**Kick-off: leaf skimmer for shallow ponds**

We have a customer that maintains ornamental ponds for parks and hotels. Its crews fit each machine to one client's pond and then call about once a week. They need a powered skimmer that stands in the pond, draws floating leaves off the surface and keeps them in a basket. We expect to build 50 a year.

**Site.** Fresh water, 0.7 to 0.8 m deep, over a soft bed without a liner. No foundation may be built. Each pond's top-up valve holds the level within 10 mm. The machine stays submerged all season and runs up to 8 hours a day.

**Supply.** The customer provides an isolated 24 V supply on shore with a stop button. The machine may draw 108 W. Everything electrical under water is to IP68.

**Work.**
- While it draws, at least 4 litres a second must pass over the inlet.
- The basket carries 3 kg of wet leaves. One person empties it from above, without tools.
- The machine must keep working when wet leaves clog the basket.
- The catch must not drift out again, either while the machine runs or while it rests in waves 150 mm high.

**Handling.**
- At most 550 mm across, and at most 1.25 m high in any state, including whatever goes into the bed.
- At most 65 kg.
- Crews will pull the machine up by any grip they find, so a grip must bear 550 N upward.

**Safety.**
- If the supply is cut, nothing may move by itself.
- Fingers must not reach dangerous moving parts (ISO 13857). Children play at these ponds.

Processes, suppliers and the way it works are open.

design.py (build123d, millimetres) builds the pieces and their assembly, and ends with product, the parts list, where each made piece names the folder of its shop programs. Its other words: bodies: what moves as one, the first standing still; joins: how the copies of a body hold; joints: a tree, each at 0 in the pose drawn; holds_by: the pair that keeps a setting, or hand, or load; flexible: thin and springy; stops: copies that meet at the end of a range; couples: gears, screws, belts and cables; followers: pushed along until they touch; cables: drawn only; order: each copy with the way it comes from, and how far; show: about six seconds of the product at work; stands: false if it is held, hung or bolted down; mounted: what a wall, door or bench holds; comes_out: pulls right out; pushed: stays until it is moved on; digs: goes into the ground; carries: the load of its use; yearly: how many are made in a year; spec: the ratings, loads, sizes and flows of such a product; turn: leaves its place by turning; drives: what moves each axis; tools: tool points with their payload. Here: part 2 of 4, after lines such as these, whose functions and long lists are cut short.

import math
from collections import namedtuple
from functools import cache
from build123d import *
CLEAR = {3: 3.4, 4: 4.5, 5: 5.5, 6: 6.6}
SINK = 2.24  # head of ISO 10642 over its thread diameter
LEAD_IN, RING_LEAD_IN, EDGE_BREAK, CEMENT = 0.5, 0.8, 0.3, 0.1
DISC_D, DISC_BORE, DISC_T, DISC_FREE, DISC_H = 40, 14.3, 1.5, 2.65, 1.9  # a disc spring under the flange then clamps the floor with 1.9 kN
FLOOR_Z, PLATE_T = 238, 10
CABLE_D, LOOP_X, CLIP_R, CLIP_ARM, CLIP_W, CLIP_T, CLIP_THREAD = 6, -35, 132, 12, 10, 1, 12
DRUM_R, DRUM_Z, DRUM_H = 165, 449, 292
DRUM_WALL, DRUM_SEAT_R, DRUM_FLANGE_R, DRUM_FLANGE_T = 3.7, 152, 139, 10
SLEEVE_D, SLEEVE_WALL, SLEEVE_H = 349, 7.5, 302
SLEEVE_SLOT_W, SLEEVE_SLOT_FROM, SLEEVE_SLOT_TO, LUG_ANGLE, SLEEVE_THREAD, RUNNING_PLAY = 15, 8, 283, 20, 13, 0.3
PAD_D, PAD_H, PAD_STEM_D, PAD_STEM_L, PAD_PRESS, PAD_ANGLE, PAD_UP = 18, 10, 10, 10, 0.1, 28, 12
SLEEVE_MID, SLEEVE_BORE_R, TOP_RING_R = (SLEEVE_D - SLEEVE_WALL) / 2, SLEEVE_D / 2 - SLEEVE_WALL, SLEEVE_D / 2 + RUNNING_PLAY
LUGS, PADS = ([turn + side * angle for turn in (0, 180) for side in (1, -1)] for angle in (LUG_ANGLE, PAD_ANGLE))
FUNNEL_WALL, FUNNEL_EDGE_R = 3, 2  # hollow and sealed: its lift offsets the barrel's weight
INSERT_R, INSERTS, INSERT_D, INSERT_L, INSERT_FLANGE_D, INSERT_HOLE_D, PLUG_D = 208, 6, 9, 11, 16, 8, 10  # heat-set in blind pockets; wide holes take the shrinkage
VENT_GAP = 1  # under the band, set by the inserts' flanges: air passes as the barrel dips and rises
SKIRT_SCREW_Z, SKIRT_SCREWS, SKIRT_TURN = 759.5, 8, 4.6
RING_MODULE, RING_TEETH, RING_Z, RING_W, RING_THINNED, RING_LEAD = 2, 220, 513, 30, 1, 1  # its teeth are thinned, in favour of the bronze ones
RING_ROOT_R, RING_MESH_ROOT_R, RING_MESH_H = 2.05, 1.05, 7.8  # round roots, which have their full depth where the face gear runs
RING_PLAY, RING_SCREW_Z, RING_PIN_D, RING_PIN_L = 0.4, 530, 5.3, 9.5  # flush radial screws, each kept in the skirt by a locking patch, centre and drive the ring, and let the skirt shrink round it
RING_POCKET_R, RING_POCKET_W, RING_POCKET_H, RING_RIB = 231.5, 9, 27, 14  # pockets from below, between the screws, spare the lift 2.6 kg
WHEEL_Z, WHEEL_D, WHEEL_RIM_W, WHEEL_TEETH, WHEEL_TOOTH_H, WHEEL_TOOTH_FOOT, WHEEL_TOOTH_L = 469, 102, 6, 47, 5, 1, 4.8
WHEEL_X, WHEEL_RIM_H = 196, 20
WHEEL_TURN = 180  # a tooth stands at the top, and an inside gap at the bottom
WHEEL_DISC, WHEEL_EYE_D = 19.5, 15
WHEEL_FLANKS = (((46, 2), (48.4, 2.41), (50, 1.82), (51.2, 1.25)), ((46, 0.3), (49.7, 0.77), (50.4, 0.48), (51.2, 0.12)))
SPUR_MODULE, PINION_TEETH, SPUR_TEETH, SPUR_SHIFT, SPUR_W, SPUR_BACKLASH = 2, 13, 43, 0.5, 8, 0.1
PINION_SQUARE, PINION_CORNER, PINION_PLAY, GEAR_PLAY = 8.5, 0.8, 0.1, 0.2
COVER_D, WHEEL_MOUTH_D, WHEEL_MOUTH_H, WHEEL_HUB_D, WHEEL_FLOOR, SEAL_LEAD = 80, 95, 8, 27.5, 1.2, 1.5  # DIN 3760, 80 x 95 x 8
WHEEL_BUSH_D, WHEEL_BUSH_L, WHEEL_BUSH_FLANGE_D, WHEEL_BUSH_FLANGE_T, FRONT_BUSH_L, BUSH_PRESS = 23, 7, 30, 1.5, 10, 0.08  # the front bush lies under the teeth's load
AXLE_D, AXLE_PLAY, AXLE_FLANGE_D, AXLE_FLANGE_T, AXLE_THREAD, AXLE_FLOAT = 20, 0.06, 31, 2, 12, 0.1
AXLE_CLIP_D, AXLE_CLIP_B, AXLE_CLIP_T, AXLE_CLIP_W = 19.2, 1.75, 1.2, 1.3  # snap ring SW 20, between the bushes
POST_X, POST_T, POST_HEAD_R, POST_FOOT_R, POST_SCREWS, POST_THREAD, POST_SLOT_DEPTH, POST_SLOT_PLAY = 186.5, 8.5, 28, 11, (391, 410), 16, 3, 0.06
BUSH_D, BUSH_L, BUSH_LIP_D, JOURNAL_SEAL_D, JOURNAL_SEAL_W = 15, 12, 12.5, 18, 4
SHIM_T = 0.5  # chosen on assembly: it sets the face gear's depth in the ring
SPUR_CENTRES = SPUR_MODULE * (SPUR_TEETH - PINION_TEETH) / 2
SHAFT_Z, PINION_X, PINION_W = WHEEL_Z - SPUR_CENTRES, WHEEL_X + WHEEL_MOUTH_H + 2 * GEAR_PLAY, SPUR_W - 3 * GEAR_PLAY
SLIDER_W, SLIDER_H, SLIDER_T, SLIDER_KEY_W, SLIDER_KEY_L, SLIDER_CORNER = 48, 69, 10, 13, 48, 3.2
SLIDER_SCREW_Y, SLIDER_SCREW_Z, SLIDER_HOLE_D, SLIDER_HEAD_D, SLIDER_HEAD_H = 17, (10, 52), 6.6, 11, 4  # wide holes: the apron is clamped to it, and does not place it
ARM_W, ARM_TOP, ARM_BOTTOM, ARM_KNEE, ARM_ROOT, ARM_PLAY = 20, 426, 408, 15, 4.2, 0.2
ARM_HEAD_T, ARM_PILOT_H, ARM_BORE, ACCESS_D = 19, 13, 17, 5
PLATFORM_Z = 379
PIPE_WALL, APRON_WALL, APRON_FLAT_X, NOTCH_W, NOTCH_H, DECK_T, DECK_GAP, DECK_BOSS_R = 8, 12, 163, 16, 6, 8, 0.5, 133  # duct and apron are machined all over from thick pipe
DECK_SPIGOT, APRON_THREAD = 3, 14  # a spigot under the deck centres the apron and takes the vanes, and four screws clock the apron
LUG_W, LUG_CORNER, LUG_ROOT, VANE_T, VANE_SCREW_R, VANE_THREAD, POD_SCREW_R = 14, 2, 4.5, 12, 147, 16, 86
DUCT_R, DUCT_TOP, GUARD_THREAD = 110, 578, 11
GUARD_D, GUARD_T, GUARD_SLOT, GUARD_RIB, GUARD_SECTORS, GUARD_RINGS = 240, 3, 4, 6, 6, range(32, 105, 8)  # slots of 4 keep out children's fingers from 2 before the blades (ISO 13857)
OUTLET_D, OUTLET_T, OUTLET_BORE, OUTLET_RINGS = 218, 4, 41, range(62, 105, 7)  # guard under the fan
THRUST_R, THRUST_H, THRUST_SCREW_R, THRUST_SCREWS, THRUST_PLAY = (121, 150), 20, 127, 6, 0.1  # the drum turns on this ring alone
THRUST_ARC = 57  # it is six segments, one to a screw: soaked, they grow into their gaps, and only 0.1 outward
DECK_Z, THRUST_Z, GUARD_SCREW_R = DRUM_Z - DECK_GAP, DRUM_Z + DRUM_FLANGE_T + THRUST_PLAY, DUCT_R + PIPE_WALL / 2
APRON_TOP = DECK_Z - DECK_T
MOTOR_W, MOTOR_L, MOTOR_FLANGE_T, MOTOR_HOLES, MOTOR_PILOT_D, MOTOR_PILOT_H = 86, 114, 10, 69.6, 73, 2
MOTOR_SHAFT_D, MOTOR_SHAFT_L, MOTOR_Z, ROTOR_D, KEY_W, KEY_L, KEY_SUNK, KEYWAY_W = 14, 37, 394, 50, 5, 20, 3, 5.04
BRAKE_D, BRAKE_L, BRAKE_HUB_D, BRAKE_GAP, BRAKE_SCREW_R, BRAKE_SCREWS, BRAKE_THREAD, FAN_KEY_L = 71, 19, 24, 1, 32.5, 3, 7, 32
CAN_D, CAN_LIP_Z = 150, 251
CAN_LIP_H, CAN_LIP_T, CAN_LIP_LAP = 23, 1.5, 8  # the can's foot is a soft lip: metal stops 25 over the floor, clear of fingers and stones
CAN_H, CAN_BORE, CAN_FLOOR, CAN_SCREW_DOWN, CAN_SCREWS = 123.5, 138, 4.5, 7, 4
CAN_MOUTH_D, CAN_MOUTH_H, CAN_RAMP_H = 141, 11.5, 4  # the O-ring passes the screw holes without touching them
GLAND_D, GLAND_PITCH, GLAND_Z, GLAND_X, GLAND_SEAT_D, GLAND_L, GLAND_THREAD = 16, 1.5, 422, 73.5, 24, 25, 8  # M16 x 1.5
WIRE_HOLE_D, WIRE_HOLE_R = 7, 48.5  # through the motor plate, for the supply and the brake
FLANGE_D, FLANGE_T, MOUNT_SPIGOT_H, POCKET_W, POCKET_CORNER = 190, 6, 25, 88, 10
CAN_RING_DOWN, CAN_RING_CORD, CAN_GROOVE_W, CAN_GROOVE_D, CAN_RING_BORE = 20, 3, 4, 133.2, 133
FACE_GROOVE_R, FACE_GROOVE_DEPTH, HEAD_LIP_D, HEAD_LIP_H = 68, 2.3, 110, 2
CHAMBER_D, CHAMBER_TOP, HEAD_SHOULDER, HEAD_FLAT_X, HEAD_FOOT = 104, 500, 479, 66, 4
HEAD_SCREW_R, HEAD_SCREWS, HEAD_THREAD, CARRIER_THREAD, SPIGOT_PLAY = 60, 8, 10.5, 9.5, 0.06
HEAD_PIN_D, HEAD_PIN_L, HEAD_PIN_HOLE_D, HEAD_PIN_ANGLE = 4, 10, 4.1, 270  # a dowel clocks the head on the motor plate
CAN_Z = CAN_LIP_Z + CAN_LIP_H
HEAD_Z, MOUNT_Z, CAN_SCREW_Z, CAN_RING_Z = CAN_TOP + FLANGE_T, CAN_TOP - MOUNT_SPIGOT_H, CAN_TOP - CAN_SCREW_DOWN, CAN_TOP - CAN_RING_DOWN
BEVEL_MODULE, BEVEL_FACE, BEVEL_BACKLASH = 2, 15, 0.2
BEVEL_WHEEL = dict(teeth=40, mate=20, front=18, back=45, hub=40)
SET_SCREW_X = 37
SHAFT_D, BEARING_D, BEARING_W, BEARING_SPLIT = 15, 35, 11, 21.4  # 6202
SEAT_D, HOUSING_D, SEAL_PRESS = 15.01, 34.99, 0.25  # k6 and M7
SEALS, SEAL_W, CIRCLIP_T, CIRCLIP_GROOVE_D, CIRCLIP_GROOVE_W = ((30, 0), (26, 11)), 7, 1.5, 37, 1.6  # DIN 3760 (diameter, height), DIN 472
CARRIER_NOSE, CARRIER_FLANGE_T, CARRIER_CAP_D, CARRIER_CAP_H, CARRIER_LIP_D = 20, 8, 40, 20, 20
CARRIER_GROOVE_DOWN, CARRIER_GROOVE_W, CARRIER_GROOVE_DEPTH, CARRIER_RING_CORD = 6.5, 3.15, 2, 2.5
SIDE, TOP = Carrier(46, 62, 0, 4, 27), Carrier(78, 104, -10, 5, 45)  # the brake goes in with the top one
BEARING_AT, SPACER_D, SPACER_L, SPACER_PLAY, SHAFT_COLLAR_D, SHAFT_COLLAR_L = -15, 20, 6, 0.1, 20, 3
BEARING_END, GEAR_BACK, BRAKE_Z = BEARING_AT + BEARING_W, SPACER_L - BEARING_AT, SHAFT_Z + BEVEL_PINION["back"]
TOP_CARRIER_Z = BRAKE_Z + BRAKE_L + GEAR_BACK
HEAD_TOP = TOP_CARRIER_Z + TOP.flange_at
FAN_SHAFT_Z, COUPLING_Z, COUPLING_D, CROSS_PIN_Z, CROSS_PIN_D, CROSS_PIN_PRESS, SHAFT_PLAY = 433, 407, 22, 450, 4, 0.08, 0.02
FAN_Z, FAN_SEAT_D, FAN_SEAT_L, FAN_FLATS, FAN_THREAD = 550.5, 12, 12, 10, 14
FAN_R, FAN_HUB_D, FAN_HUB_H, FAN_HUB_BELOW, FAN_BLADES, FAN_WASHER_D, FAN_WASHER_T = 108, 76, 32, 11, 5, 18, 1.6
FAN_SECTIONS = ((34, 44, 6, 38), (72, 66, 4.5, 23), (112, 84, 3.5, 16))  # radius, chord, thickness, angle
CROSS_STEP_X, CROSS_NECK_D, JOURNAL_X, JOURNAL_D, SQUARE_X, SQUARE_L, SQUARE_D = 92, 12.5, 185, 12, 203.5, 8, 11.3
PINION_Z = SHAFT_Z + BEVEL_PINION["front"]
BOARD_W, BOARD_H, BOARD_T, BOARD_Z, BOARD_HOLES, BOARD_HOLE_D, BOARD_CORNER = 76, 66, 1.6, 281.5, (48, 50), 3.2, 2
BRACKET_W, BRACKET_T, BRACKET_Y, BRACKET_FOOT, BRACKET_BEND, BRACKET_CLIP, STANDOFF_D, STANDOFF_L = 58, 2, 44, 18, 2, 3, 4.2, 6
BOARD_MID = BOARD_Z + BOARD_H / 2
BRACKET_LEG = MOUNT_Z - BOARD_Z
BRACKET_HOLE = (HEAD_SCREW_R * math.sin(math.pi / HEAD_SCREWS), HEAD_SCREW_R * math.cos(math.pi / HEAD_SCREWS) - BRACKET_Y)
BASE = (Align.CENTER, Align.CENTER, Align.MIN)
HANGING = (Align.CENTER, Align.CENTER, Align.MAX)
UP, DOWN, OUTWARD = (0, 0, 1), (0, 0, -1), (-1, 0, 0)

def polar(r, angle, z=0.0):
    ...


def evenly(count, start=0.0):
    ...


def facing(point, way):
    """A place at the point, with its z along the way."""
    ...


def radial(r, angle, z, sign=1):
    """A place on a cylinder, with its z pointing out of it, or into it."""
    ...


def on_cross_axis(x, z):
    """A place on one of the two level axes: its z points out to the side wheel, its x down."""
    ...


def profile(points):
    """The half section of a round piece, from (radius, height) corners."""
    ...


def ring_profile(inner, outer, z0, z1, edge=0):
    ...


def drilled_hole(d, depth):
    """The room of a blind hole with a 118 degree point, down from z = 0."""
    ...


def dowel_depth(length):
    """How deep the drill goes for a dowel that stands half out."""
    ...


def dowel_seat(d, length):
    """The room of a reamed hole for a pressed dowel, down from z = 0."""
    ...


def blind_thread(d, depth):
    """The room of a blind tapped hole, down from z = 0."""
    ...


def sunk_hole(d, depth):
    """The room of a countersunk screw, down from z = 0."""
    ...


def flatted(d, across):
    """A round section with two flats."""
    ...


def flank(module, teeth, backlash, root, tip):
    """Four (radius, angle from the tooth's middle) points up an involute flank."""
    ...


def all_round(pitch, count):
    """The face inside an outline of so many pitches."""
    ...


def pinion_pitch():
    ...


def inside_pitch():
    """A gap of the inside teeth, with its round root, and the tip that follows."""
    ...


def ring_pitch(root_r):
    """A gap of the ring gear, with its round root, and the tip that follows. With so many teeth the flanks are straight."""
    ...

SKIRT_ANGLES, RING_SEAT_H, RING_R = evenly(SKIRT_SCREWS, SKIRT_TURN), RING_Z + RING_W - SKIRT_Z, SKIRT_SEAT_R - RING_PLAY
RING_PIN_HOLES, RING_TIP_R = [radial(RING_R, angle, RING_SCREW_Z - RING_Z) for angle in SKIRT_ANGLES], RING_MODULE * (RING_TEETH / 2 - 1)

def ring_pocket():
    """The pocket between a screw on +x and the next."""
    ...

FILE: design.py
def make_ring_gear():
    """The teeth's lower ends are chamfered, to slide into mesh."""
    with BuildPart() as ring:
        revolve(profile([(RING_TIP_R - RING_LEAD, 0, 2 * RING_LEAD), (RING_R, 0, EDGE_BREAK), (RING_R, RING_W, EDGE_BREAK), (RING_TIP_R - RING_LEAD, RING_W)]))
        extrude(all_round(ring_pitch(RING_ROOT_R), RING_TEETH), amount=RING_W, dir=UP, mode=Mode.SUBTRACT)
        extrude(all_round(ring_pitch(RING_MESH_ROOT_R), RING_TEETH), amount=RING_MESH_H, dir=UP, mode=Mode.SUBTRACT)
        with BuildSketch():
            with PolarLocations(0, SKIRT_SCREWS, SKIRT_TURN):
                add(ring_pocket())
        extrude(amount=RING_POCKET_H, mode=Mode.SUBTRACT)
        with Locations(*RING_PIN_HOLES):
            add(drilled_hole(RING_PIN_D, RING_PIN_L), mode=Mode.SUBTRACT)
    return ring.part


THRUST_ANGLES, PILOT_R, PILOT_BORE_R, PILOT_H = evenly(THRUST_SCREWS, 180 / THRUST_SCREWS), DRUM_FLANGE_R - RUNNING_PLAY, DECK_BOSS_R + THRUST_PLAY, THRUST_Z - DRUM_Z
THRUST_SECTION = [(THRUST_R[0], PILOT_H), (PILOT_BORE_R, PILOT_H), (PILOT_BORE_R, 0), (PILOT_R, 0, 1), (PILOT_R, PILOT_H), (THRUST_R[1], PILOT_H), (THRUST_R[1], THRUST_H), (THRUST_R[0], THRUST_H)]


def make_thrust_ring():
    """One segment. Its lip lies against the deck's boss; the drum's flange runs round the lip and under the rim."""
    with BuildPart() as segment:
        revolve(profile(THRUST_SECTION).rotate(Axis.Z, -THRUST_ARC / 2), revolution_arc=THRUST_ARC)
        with Locations((THRUST_SCREW_R, 0)):
            Hole(5 / 2)
    return segment.part


# Carriage

DECK_H, DUCT_SEAT_R = THRUST_Z - APRON_TOP, DUCT_R + PIPE_WALL + CEMENT
VANE_ANGLES, VANE_R, VANE_H = evenly(4, 45), CAN_D / 2 + RUNNING_PLAY, APRON_TOP - HEAD_Z
APRON_BORE_R, APRON_SCREWS = DRUM_R - APRON_WALL, [polar(DRUM_R - APRON_WALL / 2, angle) for angle in PADS]
VANE_L, VANE_SLOT_W, DECK_SPIGOT_R = math.sqrt(APRON_BORE_R**2 - (VANE_T / 2) ** 2) - VANE_R - CEMENT, VANE_T + 2 * CEMENT, APRON_BORE_R - CEMENT


def deck_outline():
    """A disc with four lugs for the sleeve."""
    with BuildSketch() as sketch:
        Circle(DRUM_R)
        with Locations(*[Rot(0, 0, angle) * Pos(SLEEVE_D / 2, 0) for angle in LUGS]):
            RectangleRounded(2 * LUG_W, LUG_W, LUG_CORNER, align=(Align.MAX, Align.CENTER))
        fillet([v for v in sketch.vertices() if abs(math.hypot(v.X, v.Y) - DRUM_R) < 0.01 and abs(v.Y) > 1], LUG_ROOT)
        with Locations((DECK_GAP - APRON_FLAT_X, 0)):  # clears the slider
            Rectangle(PIPE_WALL, 1.5 * SLIDER_W, align=(Align.MAX, Align.CENTER), mode=Mode.SUBTRACT)
    return sketch.sketch


def make_deck():
    with BuildPart() as deck:
        extrude(deck_outline(), amount=DECK_T, dir=UP)
        revolve(profile([(DUCT_SEAT_R, DECK_T), (DECK_BOSS_R, DECK_T), (DECK_BOSS_R, DECK_H, LEAD_IN), (DUCT_SEAT_R, DECK_H, LEAD_IN)]))
        revolve(profile([(0, -DECK_SPIGOT), (DECK_SPIGOT_R, -DECK_SPIGOT, LEAD_IN), (DECK_SPIGOT_R, 0), (0, 0)]))
        Hole(DUCT_R)
        with PolarLocations(DRUM_R / 2, len(VANE_ANGLES), VANE_ANGLES[0]):
            Box(DRUM_R, VANE_SLOT_W, DECK_SPIGOT, align=HANGING, mode=Mode.SUBTRACT)
        Box(DRUM_R, NOTCH_W, 2 * NOTCH_H, align=(Align.MAX, Align.CENTER, Align.CENTER), mode=Mode.SUBTRACT)  # clears the cross shaft
        with Locations(*[polar(THRUST_SCREW_R, angle) for angle in THRUST_ANGLES]):
            Hole(CLEAR[5] / 2)
        with Locations(*[polar(SLEEVE_MID, angle) for angle in LUGS]):
            Hole(CLEAR[4] / 2)
        with Locations(*[polar(VANE_SCREW_R, angle, DECK_T) for angle in VANE_ANGLES]):
            add(sunk_hole(5, DECK_T), mode=Mode.SUBTRACT)
        with Locations(*[place + Vector(0, 0, DECK_T) for place in APRON_SCREWS]):
            add(sunk_hole(4, DECK_T), mode=Mode.SUBTRACT)
    return deck.part


APRON_H, SLIT_W, PAD_HOLES = APRON_TOP - PLATFORM_Z, ARM_W + ARM_PLAY, [radial(DRUM_R, angle, PAD_UP) for angle in PADS]


def make_apron():
    with BuildPart() as apron:
        revolve(ring_profile(APRON_BORE_R, DRUM_R, 0, APRON_H))
        with Locations((-APRON_FLAT_X, 0, 0)):  # seat for the slider, whose arm fits the slit and so clocks the pod
            Box(PIPE_WALL, 2 * SLIDER_W, SLIDER_H, align=(Align.MAX, Align.CENTER, Align.MIN), mode=Mode.SUBTRACT)
        Box(DRUM_R, SLIT_W, APRON_H, align=(Align.MAX, Align.CENTER, Align.MIN), mode=Mode.SUBTRACT)
        with Locations(*[facing((-APRON_FLAT_X, side * SLIDER_SCREW_Y, z), OUTWARD) for side in (1, -1) for z in SLIDER_SCREW_Z]):
            Cylinder(5 / 2, 2 * APRON_WALL, align=HANGING, mode=Mode.SUBTRACT)
        with Locations(*PAD_HOLES):
            Cylinder(PAD_STEM_D / 2, 2 * APRON_WALL, align=HANGING, mode=Mode.SUBTRACT)
        with Locations(*[place + Vector(0, 0, APRON_H) for place in APRON_SCREWS]):
            add(blind_thread(4, APRON_THREAD), mode=Mode.SUBTRACT)
    return apron.part


PAD_STEM_R = (PAD_STEM_D + PAD_PRESS) / 2
PAD_OUTSIDE = [(0, -PAD_STEM_L), (PAD_STEM_R, -PAD_STEM_L, LEAD_IN), (PAD_STEM_R, 0), (PAD_D / 2, 0), (PAD_D / 2, PAD_H, 1), (0, PAD_H)]


def make_guide_pad():
    with BuildPart() as pad:
        revolve(profile(PAD_OUTSIDE))
    return pad.part


VANE_HOLES = [facing((POD_SCREW_R - VANE_R, 0, -VANE_H / 2), DOWN), Pos(VANE_SCREW_R - VANE_R, 0, VANE_H / 2)]
CLIP_HOLE = facing((CLIP_R - VANE_R, 0, -VANE_H / 2), DOWN)


def make_vane():
    """Four of them carry the pod and straighten the flow."""
    with BuildPart() as vane:
        Box(VANE_L, VANE_T, VANE_H, align=(Align.MIN, Align.CENTER, Align.CENTER))
        with Locations(*VANE_HOLES):
            add(blind_thread(5, VANE_THREAD), mode=Mode.SUBTRACT)
        with Locations(CLIP_HOLE):
            add(blind_thread(4, CLIP_THREAD), mode=Mode.SUBTRACT)
    return vane.part


DUCT_H, GUARD_HOLES = DUCT_TOP - DECK_Z, [polar(GUARD_SCREW_R, angle) for angle in evenly(4, 45)]


def make_duct():
    with BuildPart() as duct:
        revolve(ring_profile(DUCT_R, DUCT_R + PIPE_WALL, 0, DUCT_H))
        with Locations(*[hole + Vector(0, 0, DUCT_H) for hole in GUARD_HOLES]):
            add(blind_thread(4, GUARD_THREAD), mode=Mode.SUBTRACT)
    return duct.part


def make_sleeve():
    with BuildPart() as sleeve:
        revolve(profile([(SLEEVE_BORE_R, 0), (SLEEVE_D / 2, 0), (SLEEVE_D / 2, SLEEVE_H), (SLEEVE_BORE_R, SLEEVE_H, RING_LEAD_IN)]))
        with BuildSketch(Plane.YZ):
            with Locations((0, (SLEEVE_SLOT_FROM + SLEEVE_SLOT_TO) / 2)):
                SlotOverall(SLEEVE_SLOT_TO - SLEEVE_SLOT_FROM, SLEEVE_SLOT_W, rotation=90)
        extrude(amount=SLEEVE_D, both=True, mode=Mode.SUBTRACT)
        with Locations(*[facing(polar(SLEEVE_MID, angle), DOWN) for angle in LUGS]):
            add(blind_thread(4, SLEEVE_THREAD), mode=Mode.SUBTRACT)
    return sleeve.part


def guard_slot(r):
    """One sector's slot in a ring of that radius."""
    bridge = math.degrees((GUARD_RIB + GUARD_SLOT) / 2 / r)
    with BuildSketch() as sketch:
        SlotArc(Edge.make_circle(r, start_angle=bridge, end_angle=360 / GUARD_SECTORS - bridge), GUARD_SLOT)
    return sketch.sketch


def grille(d, rings):
    """A disc whose slots keep out fingers."""
    with BuildSketch() as sketch:
        Circle(d / 2)
        with PolarLocations(0, GUARD_SECTORS):
            add([guard_slot(r) for r in rings], mode=Mode.SUBTRACT)
    return sketch.sketch


def carrier_holes(carrier):
    return [Pos(polar(carrier.screw_r, angle, carrier.flange_at)) for angle in evenly(4, 45)]


def make_fan_guard():
    with BuildPart() as guard:
        extrude(grille(GUARD_D, GUARD_RINGS), amount=GUARD_T)
        with Locations(*GUARD_HOLES):
            Hole(CLEAR[4] / 2)
    return guard.part


def make_outlet_guard():
    with BuildPart() as guard:
        extrude(grille(OUTLET_D, OUTLET_RINGS), amount=OUTLET_T)
        Hole(OUTLET_BORE / 2)
        with Locations(*carrier_holes(TOP)):
            Hole(CLEAR[5] / 2)
    return guard.part


CAN_LIP_R = CAN_D / 2 - CAN_LIP_T
CAN_OUTSIDE = [(0, 0), (CAN_LIP_R - CEMENT, 0, LEAD_IN), (CAN_LIP_R - CEMENT, CAN_LIP_LAP), (CAN_D / 2, CAN_LIP_LAP), (CAN_D / 2, CAN_H, EDGE_BREAK)]
CAN_INSIDE = [(CAN_MOUTH_D / 2, CAN_H, LEAD_IN), (CAN_MOUTH_D / 2, CAN_H - CAN_MOUTH_H), (CAN_BORE / 2, CAN_H - CAN_MOUTH_H - CAN_RAMP_H), (CAN_BORE / 2, CAN_FLOOR), (0, CAN_FLOOR)]


def make_can():
    with BuildPart() as can:
        revolve(profile(CAN_OUTSIDE + CAN_INSIDE))
        with Locations(*[radial(CAN_D / 2, angle, CAN_SCREW_Z - CAN_Z) for angle in evenly(CAN_SCREWS)]):
            add(sunk_hole(5, PLATE_T), mode=Mode.SUBTRACT)
    return can.part


def make_can_lip():
    with BuildPart() as lip:
        revolve(ring_profile(CAN_LIP_R, CAN_D / 2, 0, CAN_LIP_H + CAN_LIP_LAP))
    return lip.part


MOUNT_H, MOUNT_STEP, CAN_THREAD = MOUNT_SPIGOT_H + FLANGE_T, MOUNT_SPIGOT_H - CAN_MOUTH_H + LEAD_IN, 13
MOUNT_R, MOUNT_STEP_R = CAN_BORE / 2 - SPIGOT_PLAY, CAN_MOUTH_D / 2 - SPIGOT_PLAY
MOUNT_OUTSIDE = [(MOUNT_R, 0, 1), (MOUNT_R, MOUNT_STEP), (MOUNT_STEP_R, MOUNT_STEP, LEAD_IN), (MOUNT_STEP_R, MOUNT_SPIGOT_H), (FLANGE_D / 2, MOUNT_SPIGOT_H, LEAD_IN), (FLANGE_D / 2, MOUNT_H, LEAD_IN)]
MOUNT_INSIDE = [(HEAD_LIP_D / 2, MOUNT_H, LEAD_IN), (HEAD_LIP_D / 2, MOUNT_H - HEAD_LIP_H - 0.5), (MOTOR_PILOT_D / 2, MOUNT_H - HEAD_LIP_H - 0.5), (MOTOR_PILOT_D / 2, 0)]
HEAD_SCREW_ANGLES, WIRE_HOLES = evenly(HEAD_SCREWS, 180 / HEAD_SCREWS), [polar(WIRE_HOLE_R, angle) for angle in (0, 90)]
HEAD_PIN = polar(HEAD_SCREW_R, HEAD_PIN_ANGLE)


def make_motor_plate():
    with BuildPart() as plate:
        revolve(profile(MOUNT_OUTSIDE + MOUNT_INSIDE))
        revolve(ring_profile(CAN_GROOVE_D / 2, CAN_D / 2, CAN_RING_Z - MOUNT_Z - CAN_GROOVE_W / 2, CAN_RING_Z - MOUNT_Z + CAN_GROOVE_W / 2), mode=Mode.SUBTRACT)
        revolve(ring_profile(FACE_GROOVE_R - CAN_GROOVE_W / 2, FACE_GROOVE_R + CAN_GROOVE_W / 2, MOUNT_H - FACE_GROOVE_DEPTH, MOUNT_H), mode=Mode.SUBTRACT)
        with BuildSketch():
            RectangleRounded(POCKET_W, POCKET_W, POCKET_CORNER)
        extrude(amount=MOTOR_Z - MOUNT_Z, mode=Mode.SUBTRACT)
        with GridLocations(MOTOR_HOLES, MOTOR_HOLES, 2, 2):
            Hole(5 / 2)
        with Locations(*WIRE_HOLES):
            Hole(WIRE_HOLE_D / 2)
        with Locations(*[polar(HEAD_SCREW_R, angle) for angle in HEAD_SCREW_ANGLES]):
            Hole(CLEAR[5] / 2)
        with Locations(*[polar(POD_SCREW_R, angle) for angle in VANE_ANGLES]):
            Hole(CLEAR[5] / 2)
        with Locations(*[radial(MOUNT_STEP_R, angle, CAN_SCREW_Z - MOUNT_Z) for angle in evenly(CAN_SCREWS)]):
            add(blind_thread(5, CAN_THREAD), mode=Mode.SUBTRACT)
        with Locations(HEAD_PIN + Vector(0, 0, MOUNT_H)):
            add(drilled_hole(HEAD_PIN_HOLE_D, dowel_depth(HEAD_PIN_L)), mode=Mode.SUBTRACT)
    return plate.part


HEAD_H, HEAD_LIP_R = HEAD_TOP - HEAD_Z, (HEAD_LIP_D - SPIGOT_PLAY) / 2
HEAD_OUTSIDE = [(HEAD_LIP_R, -HEAD_LIP_H, LEAD_IN), (HEAD_LIP_R, 0), (CAN_D / 2, 0, LEAD_IN), (CAN_D / 2, HEAD_SHOULDER - HEAD_Z), (TOP.flange_d / 2, HEAD_H)]
HEAD_NECK = [(TOP.d / 2 + RING_LEAD_IN, HEAD_H), (TOP.d / 2, HEAD_H - 2), (TOP.d / 2, CHAMBER_TOP - HEAD_Z)]
HEAD_CHAMBER = [(CHAMBER_D / 2, CHAMBER_TOP - HEAD_Z), (CHAMBER_D / 2, -HEAD_LIP_H, LEAD_IN)]
TOP_CARRIER, SIDE_CARRIER, IN_HEAD = Pos(0, 0, TOP_CARRIER_Z), on_cross_axis(HEAD_FLAT_X, SHAFT_Z), Pos(0, 0, -HEAD_Z)
GLAND = radial(GLAND_X, 0, GLAND_Z)


def make_gear_head():
    with BuildPart() as head:
        revolve(profile(HEAD_OUTSIDE + HEAD_NECK + HEAD_CHAMBER))
        with Locations((-HEAD_FLAT_X, 0, HEAD_FOOT)):
            Box(CAN_D, CAN_D, HEAD_H, align=(Align.MAX, Align.CENTER, Align.MIN), mode=Mode.SUBTRACT)
        with Locations(IN_HEAD * SIDE_CARRIER):
            Cylinder(SIDE.d / 2, HEAD_FLAT_X / 2, align=HANGING, mode=Mode.SUBTRACT)
            Cone(SIDE.d / 2, SIDE.d / 2 + RING_LEAD_IN, RING_LEAD_IN / math.tan(math.radians(30)), align=HANGING, mode=Mode.SUBTRACT)
        with Locations(IN_HEAD * GLAND):
            Cylinder(GLAND_SEAT_D / 2, PLATE_T, align=BASE, mode=Mode.SUBTRACT)
            Cylinder(GLAND_D / 2, GLAND_THREAD + 2 * GLAND_PITCH, align=HANGING, mode=Mode.SUBTRACT)
            Cylinder((GLAND_D - GLAND_PITCH) / 2, GLAND_X / 2, align=HANGING, mode=Mode.SUBTRACT)
        for place, carrier in ((TOP_CARRIER, TOP), (SIDE_CARRIER, SIDE)):
            with Locations(*[IN_HEAD * place * hole for hole in carrier_holes(carrier)]):
                add(blind_thread(carrier.screw, CARRIER_THREAD), mode=Mode.SUBTRACT)
        with Locations(*[facing(polar(HEAD_SCREW_R, angle), DOWN) for angle in HEAD_SCREW_ANGLES]):
            add(blind_thread(5, HEAD_THREAD), mode=Mode.SUBTRACT)
        with Locations(facing(HEAD_PIN, DOWN)):
            add(dowel_seat(HEAD_PIN_D, HEAD_PIN_L), mode=Mode.SUBTRACT)
    return head.part


def carrier_outside(carrier):
    nose, flange, face = (carrier.d - SPIGOT_PLAY) / 2, carrier.flange_d / 2, carrier.flange_at
    return [(nose, -CARRIER_NOSE, 1), (nose, face), (flange, face, LEAD_IN), (flange, face + CARRIER_FLANGE_T, LEAD_IN), (CARRIER_CAP_D / 2, face + CARRIER_FLANGE_T), (CARRIER_CAP_D / 2, CARRIER_CAP_H, 1)]


def carrier_groove(carrier):
    """Diameter and lower flank of the groove for its O-ring."""
    return carrier.d - 2 * CARRIER_GROOVE_DEPTH, carrier.flange_at - CARRIER_GROOVE_DOWN


(INNER_SEAL_D, INNER_SEAL_AT), (OUTER_SEAL_D, OUTER_SEAL_AT) = SEALS
CARRIER_INSIDE = [(CARRIER_LIP_D / 2, CARRIER_CAP_H), (CARRIER_LIP_D / 2, OUTER_SEAL_AT + SEAL_W), (OUTER_SEAL_D / 2, OUTER_SEAL_AT + SEAL_W), (OUTER_SEAL_D / 2, INNER_SEAL_AT + SEAL_W, LEAD_IN),
                  (INNER_SEAL_D / 2, INNER_SEAL_AT + SEAL_W), (INNER_SEAL_D / 2, BEARING_END, LEAD_IN), (HOUSING_D / 2, BEARING_END), (HOUSING_D / 2, -CARRIER_NOSE, LEAD_IN)]
BRAKE_HOLES = [facing(polar(BRAKE_SCREW_R, angle, -CARRIER_NOSE), DOWN) for angle in evenly(BRAKE_SCREWS)]


def carrier_body(carrier):
    groove_d, groove_z = carrier_groove(carrier)
    with BuildPart() as body:
        revolve(profile(carrier_outside(carrier) + CARRIER_INSIDE))
        revolve(ring_profile(groove_d / 2, carrier.d, groove_z, groove_z + CARRIER_GROOVE_W), mode=Mode.SUBTRACT)
        revolve(ring_profile(INNER_SEAL_D / 2, CIRCLIP_GROOVE_D / 2, BEARING_AT - CIRCLIP_GROOVE_W, BEARING_AT), mode=Mode.SUBTRACT)
        with Locations(*carrier_holes(carrier)):
            Hole(CLEAR[carrier.screw] / 2)
    return body.part

def make_bearing_carrier():
    with BuildPart() as carrier:
        add(carrier_body(SIDE))
    return carrier.part


def make_fan_carrier():
    with BuildPart() as carrier:
        add(carrier_body(TOP))
        with Locations(*BRAKE_HOLES):
            add(blind_thread(3, BRAKE_THREAD), mode=Mode.SUBTRACT)
    return carrier.part


def make_spacer():
    with BuildPart() as spacer:
        revolve(ring_profile((SHAFT_D + SPACER_PLAY) / 2, SPACER_D / 2, 0, SPACER_L, EDGE_BREAK))
    return spacer.part


def keyseat(d, z, length=KEY_L):
    """The room of a parallel key, DIN 6885 A, on the +x side of a shaft."""
    with BuildPart() as seat:
        with BuildSketch(Plane(origin=(d / 2 - KEY_SUNK, 0, z), x_dir=UP, z_dir=(1, 0, 0))):
            SlotOverall(length, KEY_W)
        extrude(amount=KEY_W)
    return seat.part


def bearing_seat(flange):
    """The collar on a shaft behind its bearing, for a carrier at that height."""
    start, end = flange + BEARING_END, flange + BEARING_END + SHAFT_COLLAR_L
    return [(SEAT_D / 2, start), (SHAFT_COLLAR_D / 2, start, 0.3), (SHAFT_COLLAR_D / 2, end, 0.3), (SHAFT_D / 2, end)]


FAN_SHOULDER, FAN_TAIL_R = FAN_Z - FAN_SHAFT_Z, (MOTOR_SHAFT_D - SHAFT_PLAY) / 2
FAN_SHAFT_L, FAN_KEY_Z = FAN_SHOULDER + FAN_SEAT_L, BRAKE_Z
FAN_SHAFT_OUTSIDE = [(0, 0), (FAN_TAIL_R, 0, LEAD_IN), (FAN_TAIL_R, PINION_Z - FAN_SHAFT_Z), (SEAT_D / 2, PINION_Z - FAN_SHAFT_Z + 1), *bearing_seat(TOP_CARRIER_Z - FAN_SHAFT_Z),
                     (SHAFT_D / 2, FAN_SHOULDER, LEAD_IN), (FAN_SEAT_D / 2, FAN_SHOULDER), (FAN_SEAT_D / 2, FAN_SHAFT_L, LEAD_IN), (0, FAN_SHAFT_L)]


def make_fan_shaft():
    with BuildPart() as shaft:
        revolve(profile(FAN_SHAFT_OUTSIDE))
        add(keyseat(SHAFT_D, FAN_KEY_Z - FAN_SHAFT_Z, FAN_KEY_L), mode=Mode.SUBTRACT)
        with Locations(*[(side * (FAN_FLATS + SHAFT_D) / 2, 0, FAN_SHOULDER) for side in (1, -1)]):
            Box(SHAFT_D, SHAFT_D, FAN_SEAT_L, align=BASE, mode=Mode.SUBTRACT)
        with Locations(radial(0, 0, CROSS_PIN_Z - FAN_SHAFT_Z)):
            Cylinder(CROSS_PIN_D / 2, COUPLING_D, mode=Mode.SUBTRACT)
        with Locations((0, 0, FAN_SHAFT_L)):
            add(blind_thread(6, FAN_THREAD), mode=Mode.SUBTRACT)
    return shaft.part


CROSS_X, JOURNAL_R = BEVEL_WHEEL["front"], (JOURNAL_D - SHAFT_PLAY) / 2
CROSS_SHOULDER, CROSS_KEY_X = SQUARE_X - CROSS_X, BEVEL_WHEEL["back"] - KEY_L / 2 - 3
CROSS_L, CROSS_SQUARE = CROSS_SHOULDER + SQUARE_L, PINION_SQUARE - PINION_PLAY
CROSS_OUTSIDE = [(0, 0), (SEAT_D / 2, 0, LEAD_IN), *bearing_seat(HEAD_FLAT_X - CROSS_X), (SHAFT_D / 2, CROSS_STEP_X - CROSS_X - 3), (CROSS_NECK_D / 2, CROSS_STEP_X - CROSS_X),
                 (CROSS_NECK_D / 2, JOURNAL_X - CROSS_X - 1), (JOURNAL_R, JOURNAL_X - CROSS_X), (JOURNAL_R, CROSS_SHOULDER - 1), (SQUARE_D / 2, CROSS_SHOULDER),
                 (SQUARE_D / 2, CROSS_L, 1), (0, CROSS_L)]


def make_cross_shaft():
    """It runs in two places only: the carrier's bearing and the wheel plate's bush."""
    with BuildPart() as shaft:
        revolve(profile(CROSS_OUTSIDE))
        add(keyseat(SHAFT_D, CROSS_KEY_X - CROSS_X), mode=Mode.SUBTRACT)
        with BuildSketch(Plane.XY.offset(CROSS_SHOULDER)):
            Circle(SHAFT_D / 2)
            RectangleRounded(CROSS_SQUARE, CROSS_SQUARE, PINION_CORNER, mode=Mode.SUBTRACT)
        extrude(amount=SQUARE_L, mode=Mode.SUBTRACT)
    return shaft.part


COUPLING_L, COUPLING_SLOT_L = PINION_Z - COUPLING_Z, MOTOR_Z + MOTOR_SHAFT_L - COUPLING_Z


def make_coupling():
    with BuildPart() as coupling:
        revolve(ring_profile(MOTOR_SHAFT_D / 2, COUPLING_D / 2, 0, COUPLING_L, LEAD_IN))
        with BuildSketch(Plane(origin=(0, 0, 0), x_dir=UP, z_dir=(1, 0, 0))):  # takes the motor's key
            SlotOverall(2 * COUPLING_SLOT_L, KEYWAY_W)
        extrude(amount=COUPLING_D, mode=Mode.SUBTRACT)
        with Locations(radial(0, 0, CROSS_PIN_Z - COUPLING_Z)):
            Cylinder(CROSS_PIN_D / 2, 2 * COUPLING_D, mode=Mode.SUBTRACT)
    return coupling.part


def make_fan():
    """Turning anticlockwise from above, it drives the water down. Its hub is a bell over the carrier's cap."""
    seat, top, boss = FAN_SEAT_L + 0.5, FAN_HUB_H - FAN_HUB_BELOW, FAN_WASHER_D / 2 + 4
    with BuildPart() as blade:
        for r, chord, thick, angle in FAN_SECTIONS:
            with BuildSketch(Plane(origin=(r, 0, top - FAN_HUB_H / 2), x_dir=(0, -1, 0), z_dir=OUTWARD)):
                Ellipse(chord / 2, thick / 2, rotation=-angle)
        loft()
        Cylinder(FAN_R, 4 * FAN_HUB_H, rotation=(0, 0, 180), mode=Mode.INTERSECT)
    with BuildPart() as fan:
        with Locations((0, 0, top)):
            Cylinder(FAN_HUB_D / 2 + 4, FAN_HUB_H, rotation=(0, 0, 180 / FAN_BLADES), align=HANGING)
        with PolarLocations(0, FAN_BLADES):
            add(blade.part)
        revolve(profile([(0, -FAN_HUB_H), (FAN_HUB_D / 2, -FAN_HUB_H), (FAN_HUB_D / 2, top - 5), (boss, top - 5), (boss, 0), (0, 0)]), mode=Mode.SUBTRACT)
        extrude(flatted(FAN_SEAT_D + 0.3, FAN_FLATS + 0.3), amount=seat, mode=Mode.SUBTRACT)
        with Locations((0, 0, seat)):
            Cylinder(FAN_WASHER_D / 2 + 0.5, FAN_HUB_H, align=BASE, mode=Mode.SUBTRACT)
    return fan.part


SLIDER_KEY_H, SLIDER_Z = POST_X + POST_SLOT_DEPTH - SHIM_T - APRON_FLAT_X, PLATFORM_Z + SLIDER_H / 2
SLIDER_KEY_AT, SLIDER_SHAFT_AT = (SLIDER_H - SLIDER_KEY_L) / 2, SLIDER_Z - SHAFT_Z
SLIDER_HOLES = [(SLIDER_H / 2 - z, side * SLIDER_SCREW_Y, SLIDER_T) for side in (1, -1) for z in SLIDER_SCREW_Z]
SLIDER_TAPPED = [(SLIDER_Z - z, 0, SLIDER_KEY_H) for z in POST_SCREWS]
ARM_END = HEAD_FLAT_X + CARRIER_FLANGE_T - APRON_FLAT_X
ARM_FROM, ARM_SCREWS = ARM_END + ARM_HEAD_T, [hole.position + Vector(SLIDER_SHAFT_AT, 0) for hole in carrier_holes(SIDE)]
ACCESS_HOLES = [place for place in ARM_SCREWS if place.X > SLIDER_SHAFT_AT]


def slider_side(back=ARM_END, front=SLIDER_T):
    """Head, arm and foot, seen from the side; x runs down and y outward."""
    top, over, under, foot = SLIDER_SHAFT_AT - SLIDER_W / 2, SLIDER_Z - ARM_TOP, SLIDER_Z - ARM_BOTTOM, SLIDER_H / 2
    roots = [(under, ARM_FROM), (over, 0), (over, ARM_FROM)]
    with BuildSketch() as sketch:
        Polygon((top, back), (under, back), roots[0], (foot, -ARM_KNEE), (foot, front), (-foot, front), (-foot, 0), *roots[1:], (top, ARM_FROM), align=None)
        fillet([sketch.vertices().sort_by_distance(root)[0] for root in roots], ARM_ROOT)
    return sketch.sketch


def slider_key():
    with BuildSketch() as sketch:
        with Locations((SLIDER_KEY_AT, 0)):
            RectangleRounded(SLIDER_KEY_L, SLIDER_KEY_W, SLIDER_CORNER)
    return sketch.sketch


def make_slider():
    """Its head is piloted on the carrier's cap and held by the carrier's screws. Its key reaches through the long slot and into the wheel plate's back."""
    with BuildPart() as slider:
        extrude(Plane.XZ * slider_side(), amount=SLIDER_W / 2, both=True)
        with Locations(*[(0, side * (ARM_W + SLIDER_W) / 2, 0) for side in (1, -1)]):
            Box(2 * SLIDER_H, SLIDER_W, -ARM_FROM, align=HANGING, mode=Mode.SUBTRACT)
        extrude(slider_key(), amount=SLIDER_KEY_H)
        with BuildSketch():
            with Locations((-SLIDER_H / 2, 0)):
                SlotCenterToCenter(SLIDER_H + 2 * SLIDER_SHAFT_AT, NOTCH_W)
            with Locations(*ACCESS_HOLES):
                Circle(ACCESS_D / 2)
        extrude(amount=SLIDER_T, mode=Mode.SUBTRACT)
        with Locations(*SLIDER_HOLES):
            CounterBoreHole(SLIDER_HOLE_D / 2, SLIDER_HEAD_D / 2, SLIDER_HEAD_H, SLIDER_T)
        with Locations(*SLIDER_TAPPED):
            add(blind_thread(6, POST_THREAD), mode=Mode.SUBTRACT)
        with Locations(facing((SLIDER_SHAFT_AT, 0, ARM_END), DOWN)):
            CounterBoreHole(ARM_BORE / 2, (CARRIER_CAP_D + SPIGOT_PLAY) / 2, ARM_PILOT_H, ARM_HEAD_T)
            Cone((CARRIER_CAP_D + SPIGOT_PLAY) / 2, (CARRIER_CAP_D + SPIGOT_PLAY) / 2 + LEAD_IN, LEAD_IN, align=HANGING, mode=Mode.SUBTRACT)
        with Locations(*[place + Vector(0, 0, ARM_END) for place in ARM_SCREWS]):
            Cylinder(CLEAR[SIDE.screw] / 2, ARM_HEAD_T, align=BASE, mode=Mode.SUBTRACT)
    return slider.part


def make_mesh_shim():
    with BuildPart() as shim:
        extrude(slider_key(), amount=SHIM_T)
        with Locations(*SLIDER_TAPPED):
            Hole(CLEAR[6] / 2)
    return shim.part


POST_H, POST_L, POST_SUNK = PINION_X - GEAR_PLAY - POST_X, WHEEL_Z - min(POST_SCREWS), [(WHEEL_Z - z, 0, POST_T) for z in POST_SCREWS]
AXLE_X = WHEEL_X - WHEEL_BUSH_FLANGE_T - AXLE_FLOAT - AXLE_FLANGE_T
POST_FLOOR, POST_SLOT_FROM = AXLE_X - POST_X, WHEEL_Z - PLATFORM_Z - SLIDER_KEY_L - POST_SLOT_PLAY
COVER_OUTSIDE = [(COVER_D / 2 - LEAD_IN, POST_H), (COVER_D / 2, POST_H - SEAL_LEAD), (COVER_D / 2, POST_T)]


def post_outline():
    """A tapered arm, from the axle down to the lower screw."""
    touch = math.degrees(math.acos((POST_HEAD_R - POST_FOOT_R) / POST_L))
    head, foot = ([Vector(x, 0) + polar(r, angle) for angle in (touch, far, -touch)] for x, r, far in ((0, POST_HEAD_R, 180), (POST_L, POST_FOOT_R, 0)))
    with BuildSketch() as sketch:
        with BuildLine():
            ThreePointArc(*head)
            ThreePointArc(*foot)
            Line(head[0], foot[0])
            Line(head[2], foot[2])
        make_face()
    return sketch.sketch


def post_slot():
    """It takes the slider's key, and runs out at the arm's end."""
    with BuildSketch() as sketch:
        with Locations((POST_SLOT_FROM, 0)):
            RectangleRounded(SLIDER_KEY_L + POST_FOOT_R, SLIDER_KEY_W + POST_SLOT_PLAY, SLIDER_CORNER, align=(Align.MIN, Align.CENTER))
    return sketch.sketch


def make_wheel_plate():
    """An arm that holds the axle and the cross shaft's bush, and a round cover that shuts the face gear's back. The wheel's seal runs on the cover's turned and hard-anodised rim."""
    with BuildPart() as plate:
        extrude(post_outline(), amount=POST_T, dir=UP)
        revolve(profile([(0, POST_T), (0, POST_H), *COVER_OUTSIDE]))
        extrude(post_slot(), amount=POST_SLOT_DEPTH, mode=Mode.SUBTRACT)
        revolve(profile([(0, POST_FLOOR), (AXLE_FLANGE_D / 2, POST_FLOOR), (AXLE_FLANGE_D / 2, POST_H - LEAD_IN), (AXLE_FLANGE_D / 2 + LEAD_IN, POST_H), (0, POST_H)]), mode=Mode.SUBTRACT)
        with Locations((SPUR_CENTRES, 0, POST_H)):
            CounterBoreHole(BUSH_LIP_D / 2, BUSH_D / 2, BUSH_L)
            Cone(BUSH_D / 2, BUSH_D / 2 + LEAD_IN, LEAD_IN, align=HANGING, mode=Mode.SUBTRACT)
        with Locations(facing((SPUR_CENTRES, 0, 0), DOWN)):
            Cylinder(JOURNAL_SEAL_D / 2, JOURNAL_SEAL_W, align=HANGING, mode=Mode.SUBTRACT)
            Cone(JOURNAL_SEAL_D / 2, JOURNAL_SEAL_D / 2 + EDGE_BREAK, EDGE_BREAK, align=HANGING, mode=Mode.SUBTRACT)
        with Locations(*POST_SUNK, facing((0, 0, 0), DOWN)):
            add(sunk_hole(6, POST_T), mode=Mode.SUBTRACT)
    return plate.part


def make_pinion():
    """It floats on the shaft's square, between the cover and the face gear's web."""
    with BuildPart() as pinion:
        extrude(all_round(pinion_pitch(), PINION_TEETH), amount=PINION_W, dir=UP)
        with BuildSketch():
            RectangleRounded(PINION_SQUARE, PINION_SQUARE, PINION_CORNER)
        extrude(amount=PINION_W, mode=Mode.SUBTRACT)
        Cone(PINION_SQUARE / 2 + EDGE_BREAK, 0, PINION_SQUARE / 2 + EDGE_BREAK, align=BASE, mode=Mode.SUBTRACT)
    return pinion.part


WHEEL_R, WHEEL_H, WHEEL_WEB, WHEEL_BORE_H = WHEEL_D / 2, WHEEL_RIM_H + WHEEL_TOOTH_H, WHEEL_MOUTH_H + SPUR_W, WHEEL_DISC - WHEEL_FLOOR
WHEEL_BORE = [(WHEEL_BUSH_D / 2, 0, LEAD_IN), (WHEEL_BUSH_D / 2, WHEEL_BORE_H), (0, WHEEL_BORE_H)]
WHEEL_BACK = [(WHEEL_HUB_D / 2, 0), (WHEEL_HUB_D / 2, WHEEL_MOUTH_H), (WHEEL_MOUTH_D / 2, WHEEL_MOUTH_H), (WHEEL_MOUTH_D / 2, 0, LEAD_IN), (WHEEL_R, 0, LEAD_IN)]
WHEEL_CROWN = [(WHEEL_R, WHEEL_H + 1), (WHEEL_R - WHEEL_TOOTH_L, WHEEL_H + 1), (WHEEL_R - WHEEL_TOOTH_L, WHEEL_RIM_H)]
WHEEL_DISH = [(WHEEL_R - WHEEL_RIM_W, WHEEL_RIM_H), (WHEEL_R - WHEEL_RIM_W, WHEEL_DISC), (WHEEL_EYE_D / 2, WHEEL_DISC), (WHEEL_EYE_D / 2, WHEEL_RIM_H), (0, WHEEL_RIM_H)]


def face_tooth_section(points):
    rise, fall = ([(r, side * half) for r, half in points] for side in (-1, 1))
    with BuildSketch() as sketch:
        with BuildLine():
            Polyline(rise[1], rise[0], fall[0], fall[1])
            ThreePointArc(*fall[1:])
            Line(fall[3], rise[3])
            ThreePointArc(*rise[:0:-1])
        make_face()
    return sketch.sketch


def make_face_gear():
    foot, tip = (Pos(0, 0, z) * face_tooth_section(points) for z, points in zip((WHEEL_RIM_H + WHEEL_TOOTH_FOOT, WHEEL_H), WHEEL_FLANKS))
    with BuildPart() as tooth:
        loft([foot, tip], ruled=True)
        extrude(foot, amount=WHEEL_TOOTH_FOOT, dir=DOWN)
    with BuildSketch(Plane.XY.offset(WHEEL_MOUTH_H)) as room:
        add(all_round(inside_pitch(), SPUR_TEETH))
        Circle(WHEEL_HUB_D / 2, mode=Mode.SUBTRACT)
    with BuildPart() as gear:
        Cylinder(WHEEL_R + 1, WHEEL_RIM_H, align=BASE)
        with PolarLocations(0, WHEEL_TEETH, WHEEL_TURN):
            add(tooth.part)
        revolve(profile([*WHEEL_BORE[::-1], *WHEEL_BACK, *WHEEL_CROWN, *WHEEL_DISH]), mode=Mode.INTERSECT)
        extrude(room.sketch, amount=SPUR_W, dir=UP, mode=Mode.SUBTRACT)
    return gear.part


AXLE_R, AXLE_FLANGE_R = ((d - AXLE_PLAY) / 2 for d in (AXLE_D, AXLE_FLANGE_D))
AXLE_L, AXLE_CLIP_AT = WHEEL_X + WHEEL_BORE_H - GEAR_PLAY - AXLE_X, AXLE_FLANGE_T + WHEEL_BUSH_L + 2 * AXLE_FLOAT
AXLE_OUTSIDE = [(0, 0), (AXLE_FLANGE_R, 0, EDGE_BREAK), (AXLE_FLANGE_R, AXLE_FLANGE_T), (AXLE_R, AXLE_FLANGE_T), (AXLE_R, AXLE_L, LEAD_IN), (0, AXLE_L)]


def make_axle():
    """The flanged bush is captive between its flange and the snap ring, and so keeps the wheel on."""
    with BuildPart() as axle:
        revolve(profile(AXLE_OUTSIDE))
        revolve(ring_profile(AXLE_CLIP_D / 2, AXLE_D, AXLE_CLIP_AT, AXLE_CLIP_AT + AXLE_CLIP_W), mode=Mode.SUBTRACT)
        with Locations(facing((0, 0, 0), DOWN)):
            add(blind_thread(6, AXLE_THREAD), mode=Mode.SUBTRACT)
    return axle.part


def make_board():
    with BuildPart() as board:
        with BuildSketch():
            RectangleRounded(BOARD_W, BOARD_H, BOARD_CORNER)
            with GridLocations(*BOARD_HOLES, 2, 2):
                Circle(BOARD_HOLE_D / 2, mode=Mode.SUBTRACT)
        extrude(amount=BOARD_T)
    return board.part


def make_board_bracket():
    """The leg lies on z = 0 and runs down -y; the foot stands up at y = 0."""
    with BuildPart() as bracket:
        with BuildSketch(Plane.YZ) as section:
            Polygon((-BRACKET_LEG, 0), (0, 0), (0, BRACKET_FOOT), (-BRACKET_T, BRACKET_FOOT), (-BRACKET_T, BRACKET_T), (-BRACKET_LEG, BRACKET_T), align=None)
            fillet(section.vertices().sort_by_distance((0, 0))[0], BRACKET_BEND + BRACKET_T)
            fillet(section.vertices().sort_by_distance((-BRACKET_T, BRACKET_T))[0], BRACKET_BEND)
        extrude(amount=BRACKET_W / 2, both=True)
        chamfer(bracket.edges().filter_by(Axis.Y).group_by(Axis.Z)[-1] + bracket.edges().filter_by(Axis.Z).group_by(Axis.Y)[0], BRACKET_CLIP)
        with Locations((0, BOARD_MID - MOUNT_Z)):
            with GridLocations(*BOARD_HOLES, 2, 2):
                Hole(STANDOFF_D / 2)
        with Locations(*[facing((side * BRACKET_HOLE[0], 0, BRACKET_HOLE[1]), (0, 1, 0)) for side in (1, -1)]):
            Cylinder(CLEAR[5] / 2, BRACKET_T, align=HANGING, mode=Mode.SUBTRACT)
    return bracket.part


# Bought parts

KEYWAY_TO = SHAFT_D / 2 + KEY_W - KEY_SUNK + 0.3


def make_screw(kind, d, length):
    """A socket screw: "cap" ISO 4762, "button" ISO 7380, "sunk" ISO 10642 or "set" ISO 4026."""
    head_r, head_h, key = {"cap": {3: (2.75, 3, 2.5), 4: (3.5, 4, 3), 5: (4.25, 5, 4), 6: (5, 6, 5)}, "button": {4: (3.8, 2.2, 2.5), 5: (4.75, 2.75, 3)},
                           "sunk": {4: (SINK * 2, 0, 2.5), 5: (SINK * 2.5, 0, 3), 6: (SINK * 3, 0, 4)}, "set": {5: (2.5, 0, 2.5), 6: (3, 0, 3)}}[kind][d]
    head = {"cap": [(d / 2, 0), (head_r, 0), (head_r, head_h, d / 12)], "sunk": [(d / 2, d / 2 - head_r), (head_r, 0)], "set": [(d / 2, 0)],
            "button": [(d / 2, 0), (head_r, 0), (head_r, 0.15 * head_h), (0.8 * head_r, 0.65 * head_h), (0.45 * head_r, head_h)]}[kind]
    with BuildPart() as screw:
        revolve(profile([(0, -length), (d / 2, -length, d / 9), *head, (0, head_h)]))
        with BuildSketch(Plane.XY.offset(head_h)):
            RegularPolygon(key / 2, 6, major_radius=False)
        extrude(amount=-0.45 * d, mode=Mode.SUBTRACT)
    return screw.part


def make_ring(bore, outside, z0, z1, edge=0):
    """A bearing's ring, a bush, a standoff or a washer."""
    with BuildPart() as ring:
        revolve(ring_profile(bore / 2, outside / 2, z0, z1, edge))
    return ring.part


def make_plug(d, length, edge):
    """A dowel pin, a magnet or a pellet."""
    with BuildPart() as plug:
        revolve(profile([(0, 0), (d / 2, 0, edge), (d / 2, length, edge), (0, length)]))
    return plug.part


def make_o_ring(bore, cord):
    with BuildPart() as ring:
        Torus((bore + cord) / 2, cord / 2)
    return ring.part


def make_shaft_seal(d, shaft=SHAFT_D, width=SEAL_W, dirt_lip=False):
    """The sprung lip and the open side face +z; a dirt lip stands at the closed side."""
    r, outside, k = shaft / 2, (d + SEAL_PRESS) / 2, width / SEAL_W
    second = [(r + k, 2 * k), (r - 0.1, 0.3 * k)] if dirt_lip else []
    with BuildPart() as seal:
        revolve(profile([*second, (r + k, 0), (outside, 0, 0.4 * k), (outside, width, 0.6 * k), (d / 2 - 1.5 * k, width), (d / 2 - 1.5 * k, 2 * k), (r + 2.5 * k, 2 * k),
                         (r + 2 * k, width - k), (r + 0.8 * k, width - k), (r - 0.4 * k, width - 2.2 * k)]))
    return seal.part


def make_disc_spring():
    """As fitted."""
    with BuildPart() as spring:
        revolve(profile([(DISC_BORE / 2, DISC_H - DISC_T), (DISC_D / 2, 0), (DISC_D / 2, DISC_T), (DISC_BORE / 2, DISC_H)]))
    return spring.part


def make_split_ring(inner, outer, width, gap):
    """A guide strip or a snap ring; the gap is in degrees."""
    with BuildPart() as ring:
        revolve(ring_profile(inner, outer, 0, width), revolution_arc=360 - gap)
    return ring.part


def make_wheel_bush():
    """Its flange lies under z = 0."""
    bore, outside, flange, end = AXLE_D / 2, (WHEEL_BUSH_D + BUSH_PRESS) / 2, WHEEL_BUSH_FLANGE_D / 2, WHEEL_BUSH_L - WHEEL_BUSH_FLANGE_T
    with BuildPart() as bush:
        revolve(profile([(bore, -WHEEL_BUSH_FLANGE_T, EDGE_BREAK), (flange, -WHEEL_BUSH_FLANGE_T), (flange, 0), (outside, 0), (outside, end, LEAD_IN), (bore, end)]))
    return bush.part


def make_circlip():
    with BuildPart() as clip:
        with BuildSketch():
            Circle(CIRCLIP_GROOVE_D / 2)
            with Locations((0.6, 0)):
                Circle(CIRCLIP_GROOVE_D / 2 - 2.8, mode=Mode.SUBTRACT)
            with Locations(*[polar(CIRCLIP_GROOVE_D / 2 - 3.2, side * 28) for side in (1, -1)]):
                Circle(2.4)
                Circle(1.25, mode=Mode.SUBTRACT)
            Rectangle(CIRCLIP_GROOVE_D, 9, align=(Align.MIN, Align.CENTER), mode=Mode.SUBTRACT)
        extrude(amount=CIRCLIP_T)
    return clip.part


def make_key(length):
    with BuildPart() as key:
        add(keyseat(SHAFT_D, 0, length))
    return key.part


def make_funnel_insert():
    with BuildPart() as insert:
        revolve(profile([(5 / 2, -VENT_GAP), (INSERT_FLANGE_D / 2, -VENT_GAP), (INSERT_FLANGE_D / 2, 0), (INSERT_D / 2, 0), (INSERT_D / 2, INSERT_L), (0, INSERT_L), (0, INSERT_L - 2), (5 / 2, INSERT_L - 2)]))
    return insert.part


def make_vent_plug():
    with BuildPart() as plug:
        revolve(profile([(0, -VENT_GAP), (INSERT_FLANGE_D / 2, -VENT_GAP), (INSERT_FLANGE_D / 2, 0), (PLUG_D / 2, 0), (PLUG_D / 2, FUNNEL_WALL + 1, LEAD_IN), (0, FUNNEL_WALL + 1)]))
    return plug.part


def make_brake_stator():
    with BuildPart() as brake:
        revolve(ring_profile(BRAKE_HUB_D / 2 + 0.1, BRAKE_D / 2, BRAKE_GAP, BRAKE_GAP + BRAKE_L, LEAD_IN))
        with PolarLocations(BRAKE_SCREW_R, BRAKE_SCREWS):
            Hole(CLEAR[3] / 2)
    return brake.part


def make_brake_rotor():
    with BuildPart() as hub:
        revolve(ring_profile(SHAFT_D / 2, BRAKE_HUB_D / 2, 0, BRAKE_L, EDGE_BREAK))
        Box(KEYWAY_TO, KEYWAY_W, BRAKE_L, align=(Align.MIN, Align.CENTER, Align.MIN), mode=Mode.SUBTRACT)
    return hub.part


def make_bevel_gear(teeth, mate, front, back, hub):
    """A straight bevel gear with the apex of its pitch cone at the origin and its hub toward +z."""
    cone, heel_r = math.atan2(teeth, mate), BEVEL_MODULE * teeth / 2
    length, virtual_r = heel_r / math.sin(cone), heel_r / math.cos(cone)
    toe, root = 1 - BEVEL_FACE / length, 1.2 * BEVEL_MODULE
    at = lambda share, up: (share * (heel_r + up * math.cos(cone)), share * (length * math.cos(cone) - up * math.sin(cone)))
    points = flank(BEVEL_MODULE, teeth / math.cos(cone), BEVEL_BACKLASH, virtual_r - root - 0.8, virtual_r + BEVEL_MODULE)
    with BuildPart() as tooth:
        for share in (toe + 0.002, 0.998):
            r, z = at(share, 0)
            with BuildSketch(Plane(origin=(r, 0, z), x_dir=(math.cos(cone), 0, -math.sin(cone)), z_dir=(math.sin(cone), 0, math.cos(cone)))):
                with BuildLine():
                    left, right = ([(polar(radius, side * half) - Vector(virtual_r, 0)) * share for radius, half in points] for side in (1, -1))
                    Polyline(left[1], left[0], right[0], right[1])
                    ThreePointArc(*right[1:])
                    Line(right[3], left[3])
                    ThreePointArc(*left[1:])
                make_face()
        loft(ruled=True)
    with BuildPart() as gear:
        inner, rear = at(toe, -root - 1.5), at(1, -root - 2)
        rim = [(min(inner[0], hub / 2 - 2), front), inner] if teeth > mate else []
        revolve(profile([(SHAFT_D / 2, front, 0.3), *rim, at(toe, -root) if rim else (at(toe, -root)[0], front), at(1, -root), rear if rim else (hub / 2, rear[1]),
                         *([(hub / 2, rear[1] + 3)] if rim else []), (hub / 2, back, 1), (SHAFT_D / 2, back, LEAD_IN)]))
        with PolarLocations(0, teeth, 180 / teeth if rim else 0):
            add(tooth.part)
        Box(KEYWAY_TO, KEYWAY_W, 2 * back, align=(Align.MIN, Align.CENTER, Align.MIN), mode=Mode.SUBTRACT)
        if rim:
            with Locations(radial(0, 0, SET_SCREW_X)):
                Cylinder(6 / 2, hub / 2 + 1, align=BASE, mode=Mode.SUBTRACT)
    return gear.part


def make_motor_stator():
    with BuildPart() as motor:
        with BuildSketch():
            RectangleRounded(MOTOR_W, MOTOR_W, POCKET_CORNER)
        extrude(amount=-MOTOR_L)
        with BuildSketch(Plane.XY.offset(-MOTOR_FLANGE_T)):
            with GridLocations(MOTOR_HOLES + 8, MOTOR_HOLES + 8, 2, 2):
                RectangleRounded(20, 20, 6)
        extrude(amount=-MOTOR_L, mode=Mode.SUBTRACT)
        Cylinder(MOTOR_PILOT_D / 2 - 0.02, MOTOR_PILOT_H, align=BASE)
        with GridLocations(MOTOR_HOLES, MOTOR_HOLES, 2, 2):
            Hole(CLEAR[5] / 2)
        revolve(profile([(0, 5 - MOTOR_L), (ROTOR_D / 2 + 0.1, 5 - MOTOR_L), (ROTOR_D / 2 + 0.1, -MOTOR_FLANGE_T), (MOTOR_SHAFT_D / 2 + 0.02, -MOTOR_FLANGE_T),
                         (MOTOR_SHAFT_D / 2 + 0.02, MOTOR_PILOT_H), (0, MOTOR_PILOT_H)]), mode=Mode.SUBTRACT)
    return motor.part


def make_motor_rotor():
    with BuildPart() as rotor:
        shaft_r = MOTOR_SHAFT_D / 2 - 0.01
        revolve(profile([(0, 5.1 - MOTOR_L), (ROTOR_D / 2, 5.1 - MOTOR_L), (ROTOR_D / 2, -MOTOR_FLANGE_T - 0.1), (shaft_r, -MOTOR_FLANGE_T - 0.1), (shaft_r, MOTOR_SHAFT_L, LEAD_IN), (0, MOTOR_SHAFT_L)]))
        add(keyseat(MOTOR_SHAFT_D, MOTOR_SHAFT_L - KEY_L / 2 - 2))
    return rotor.part
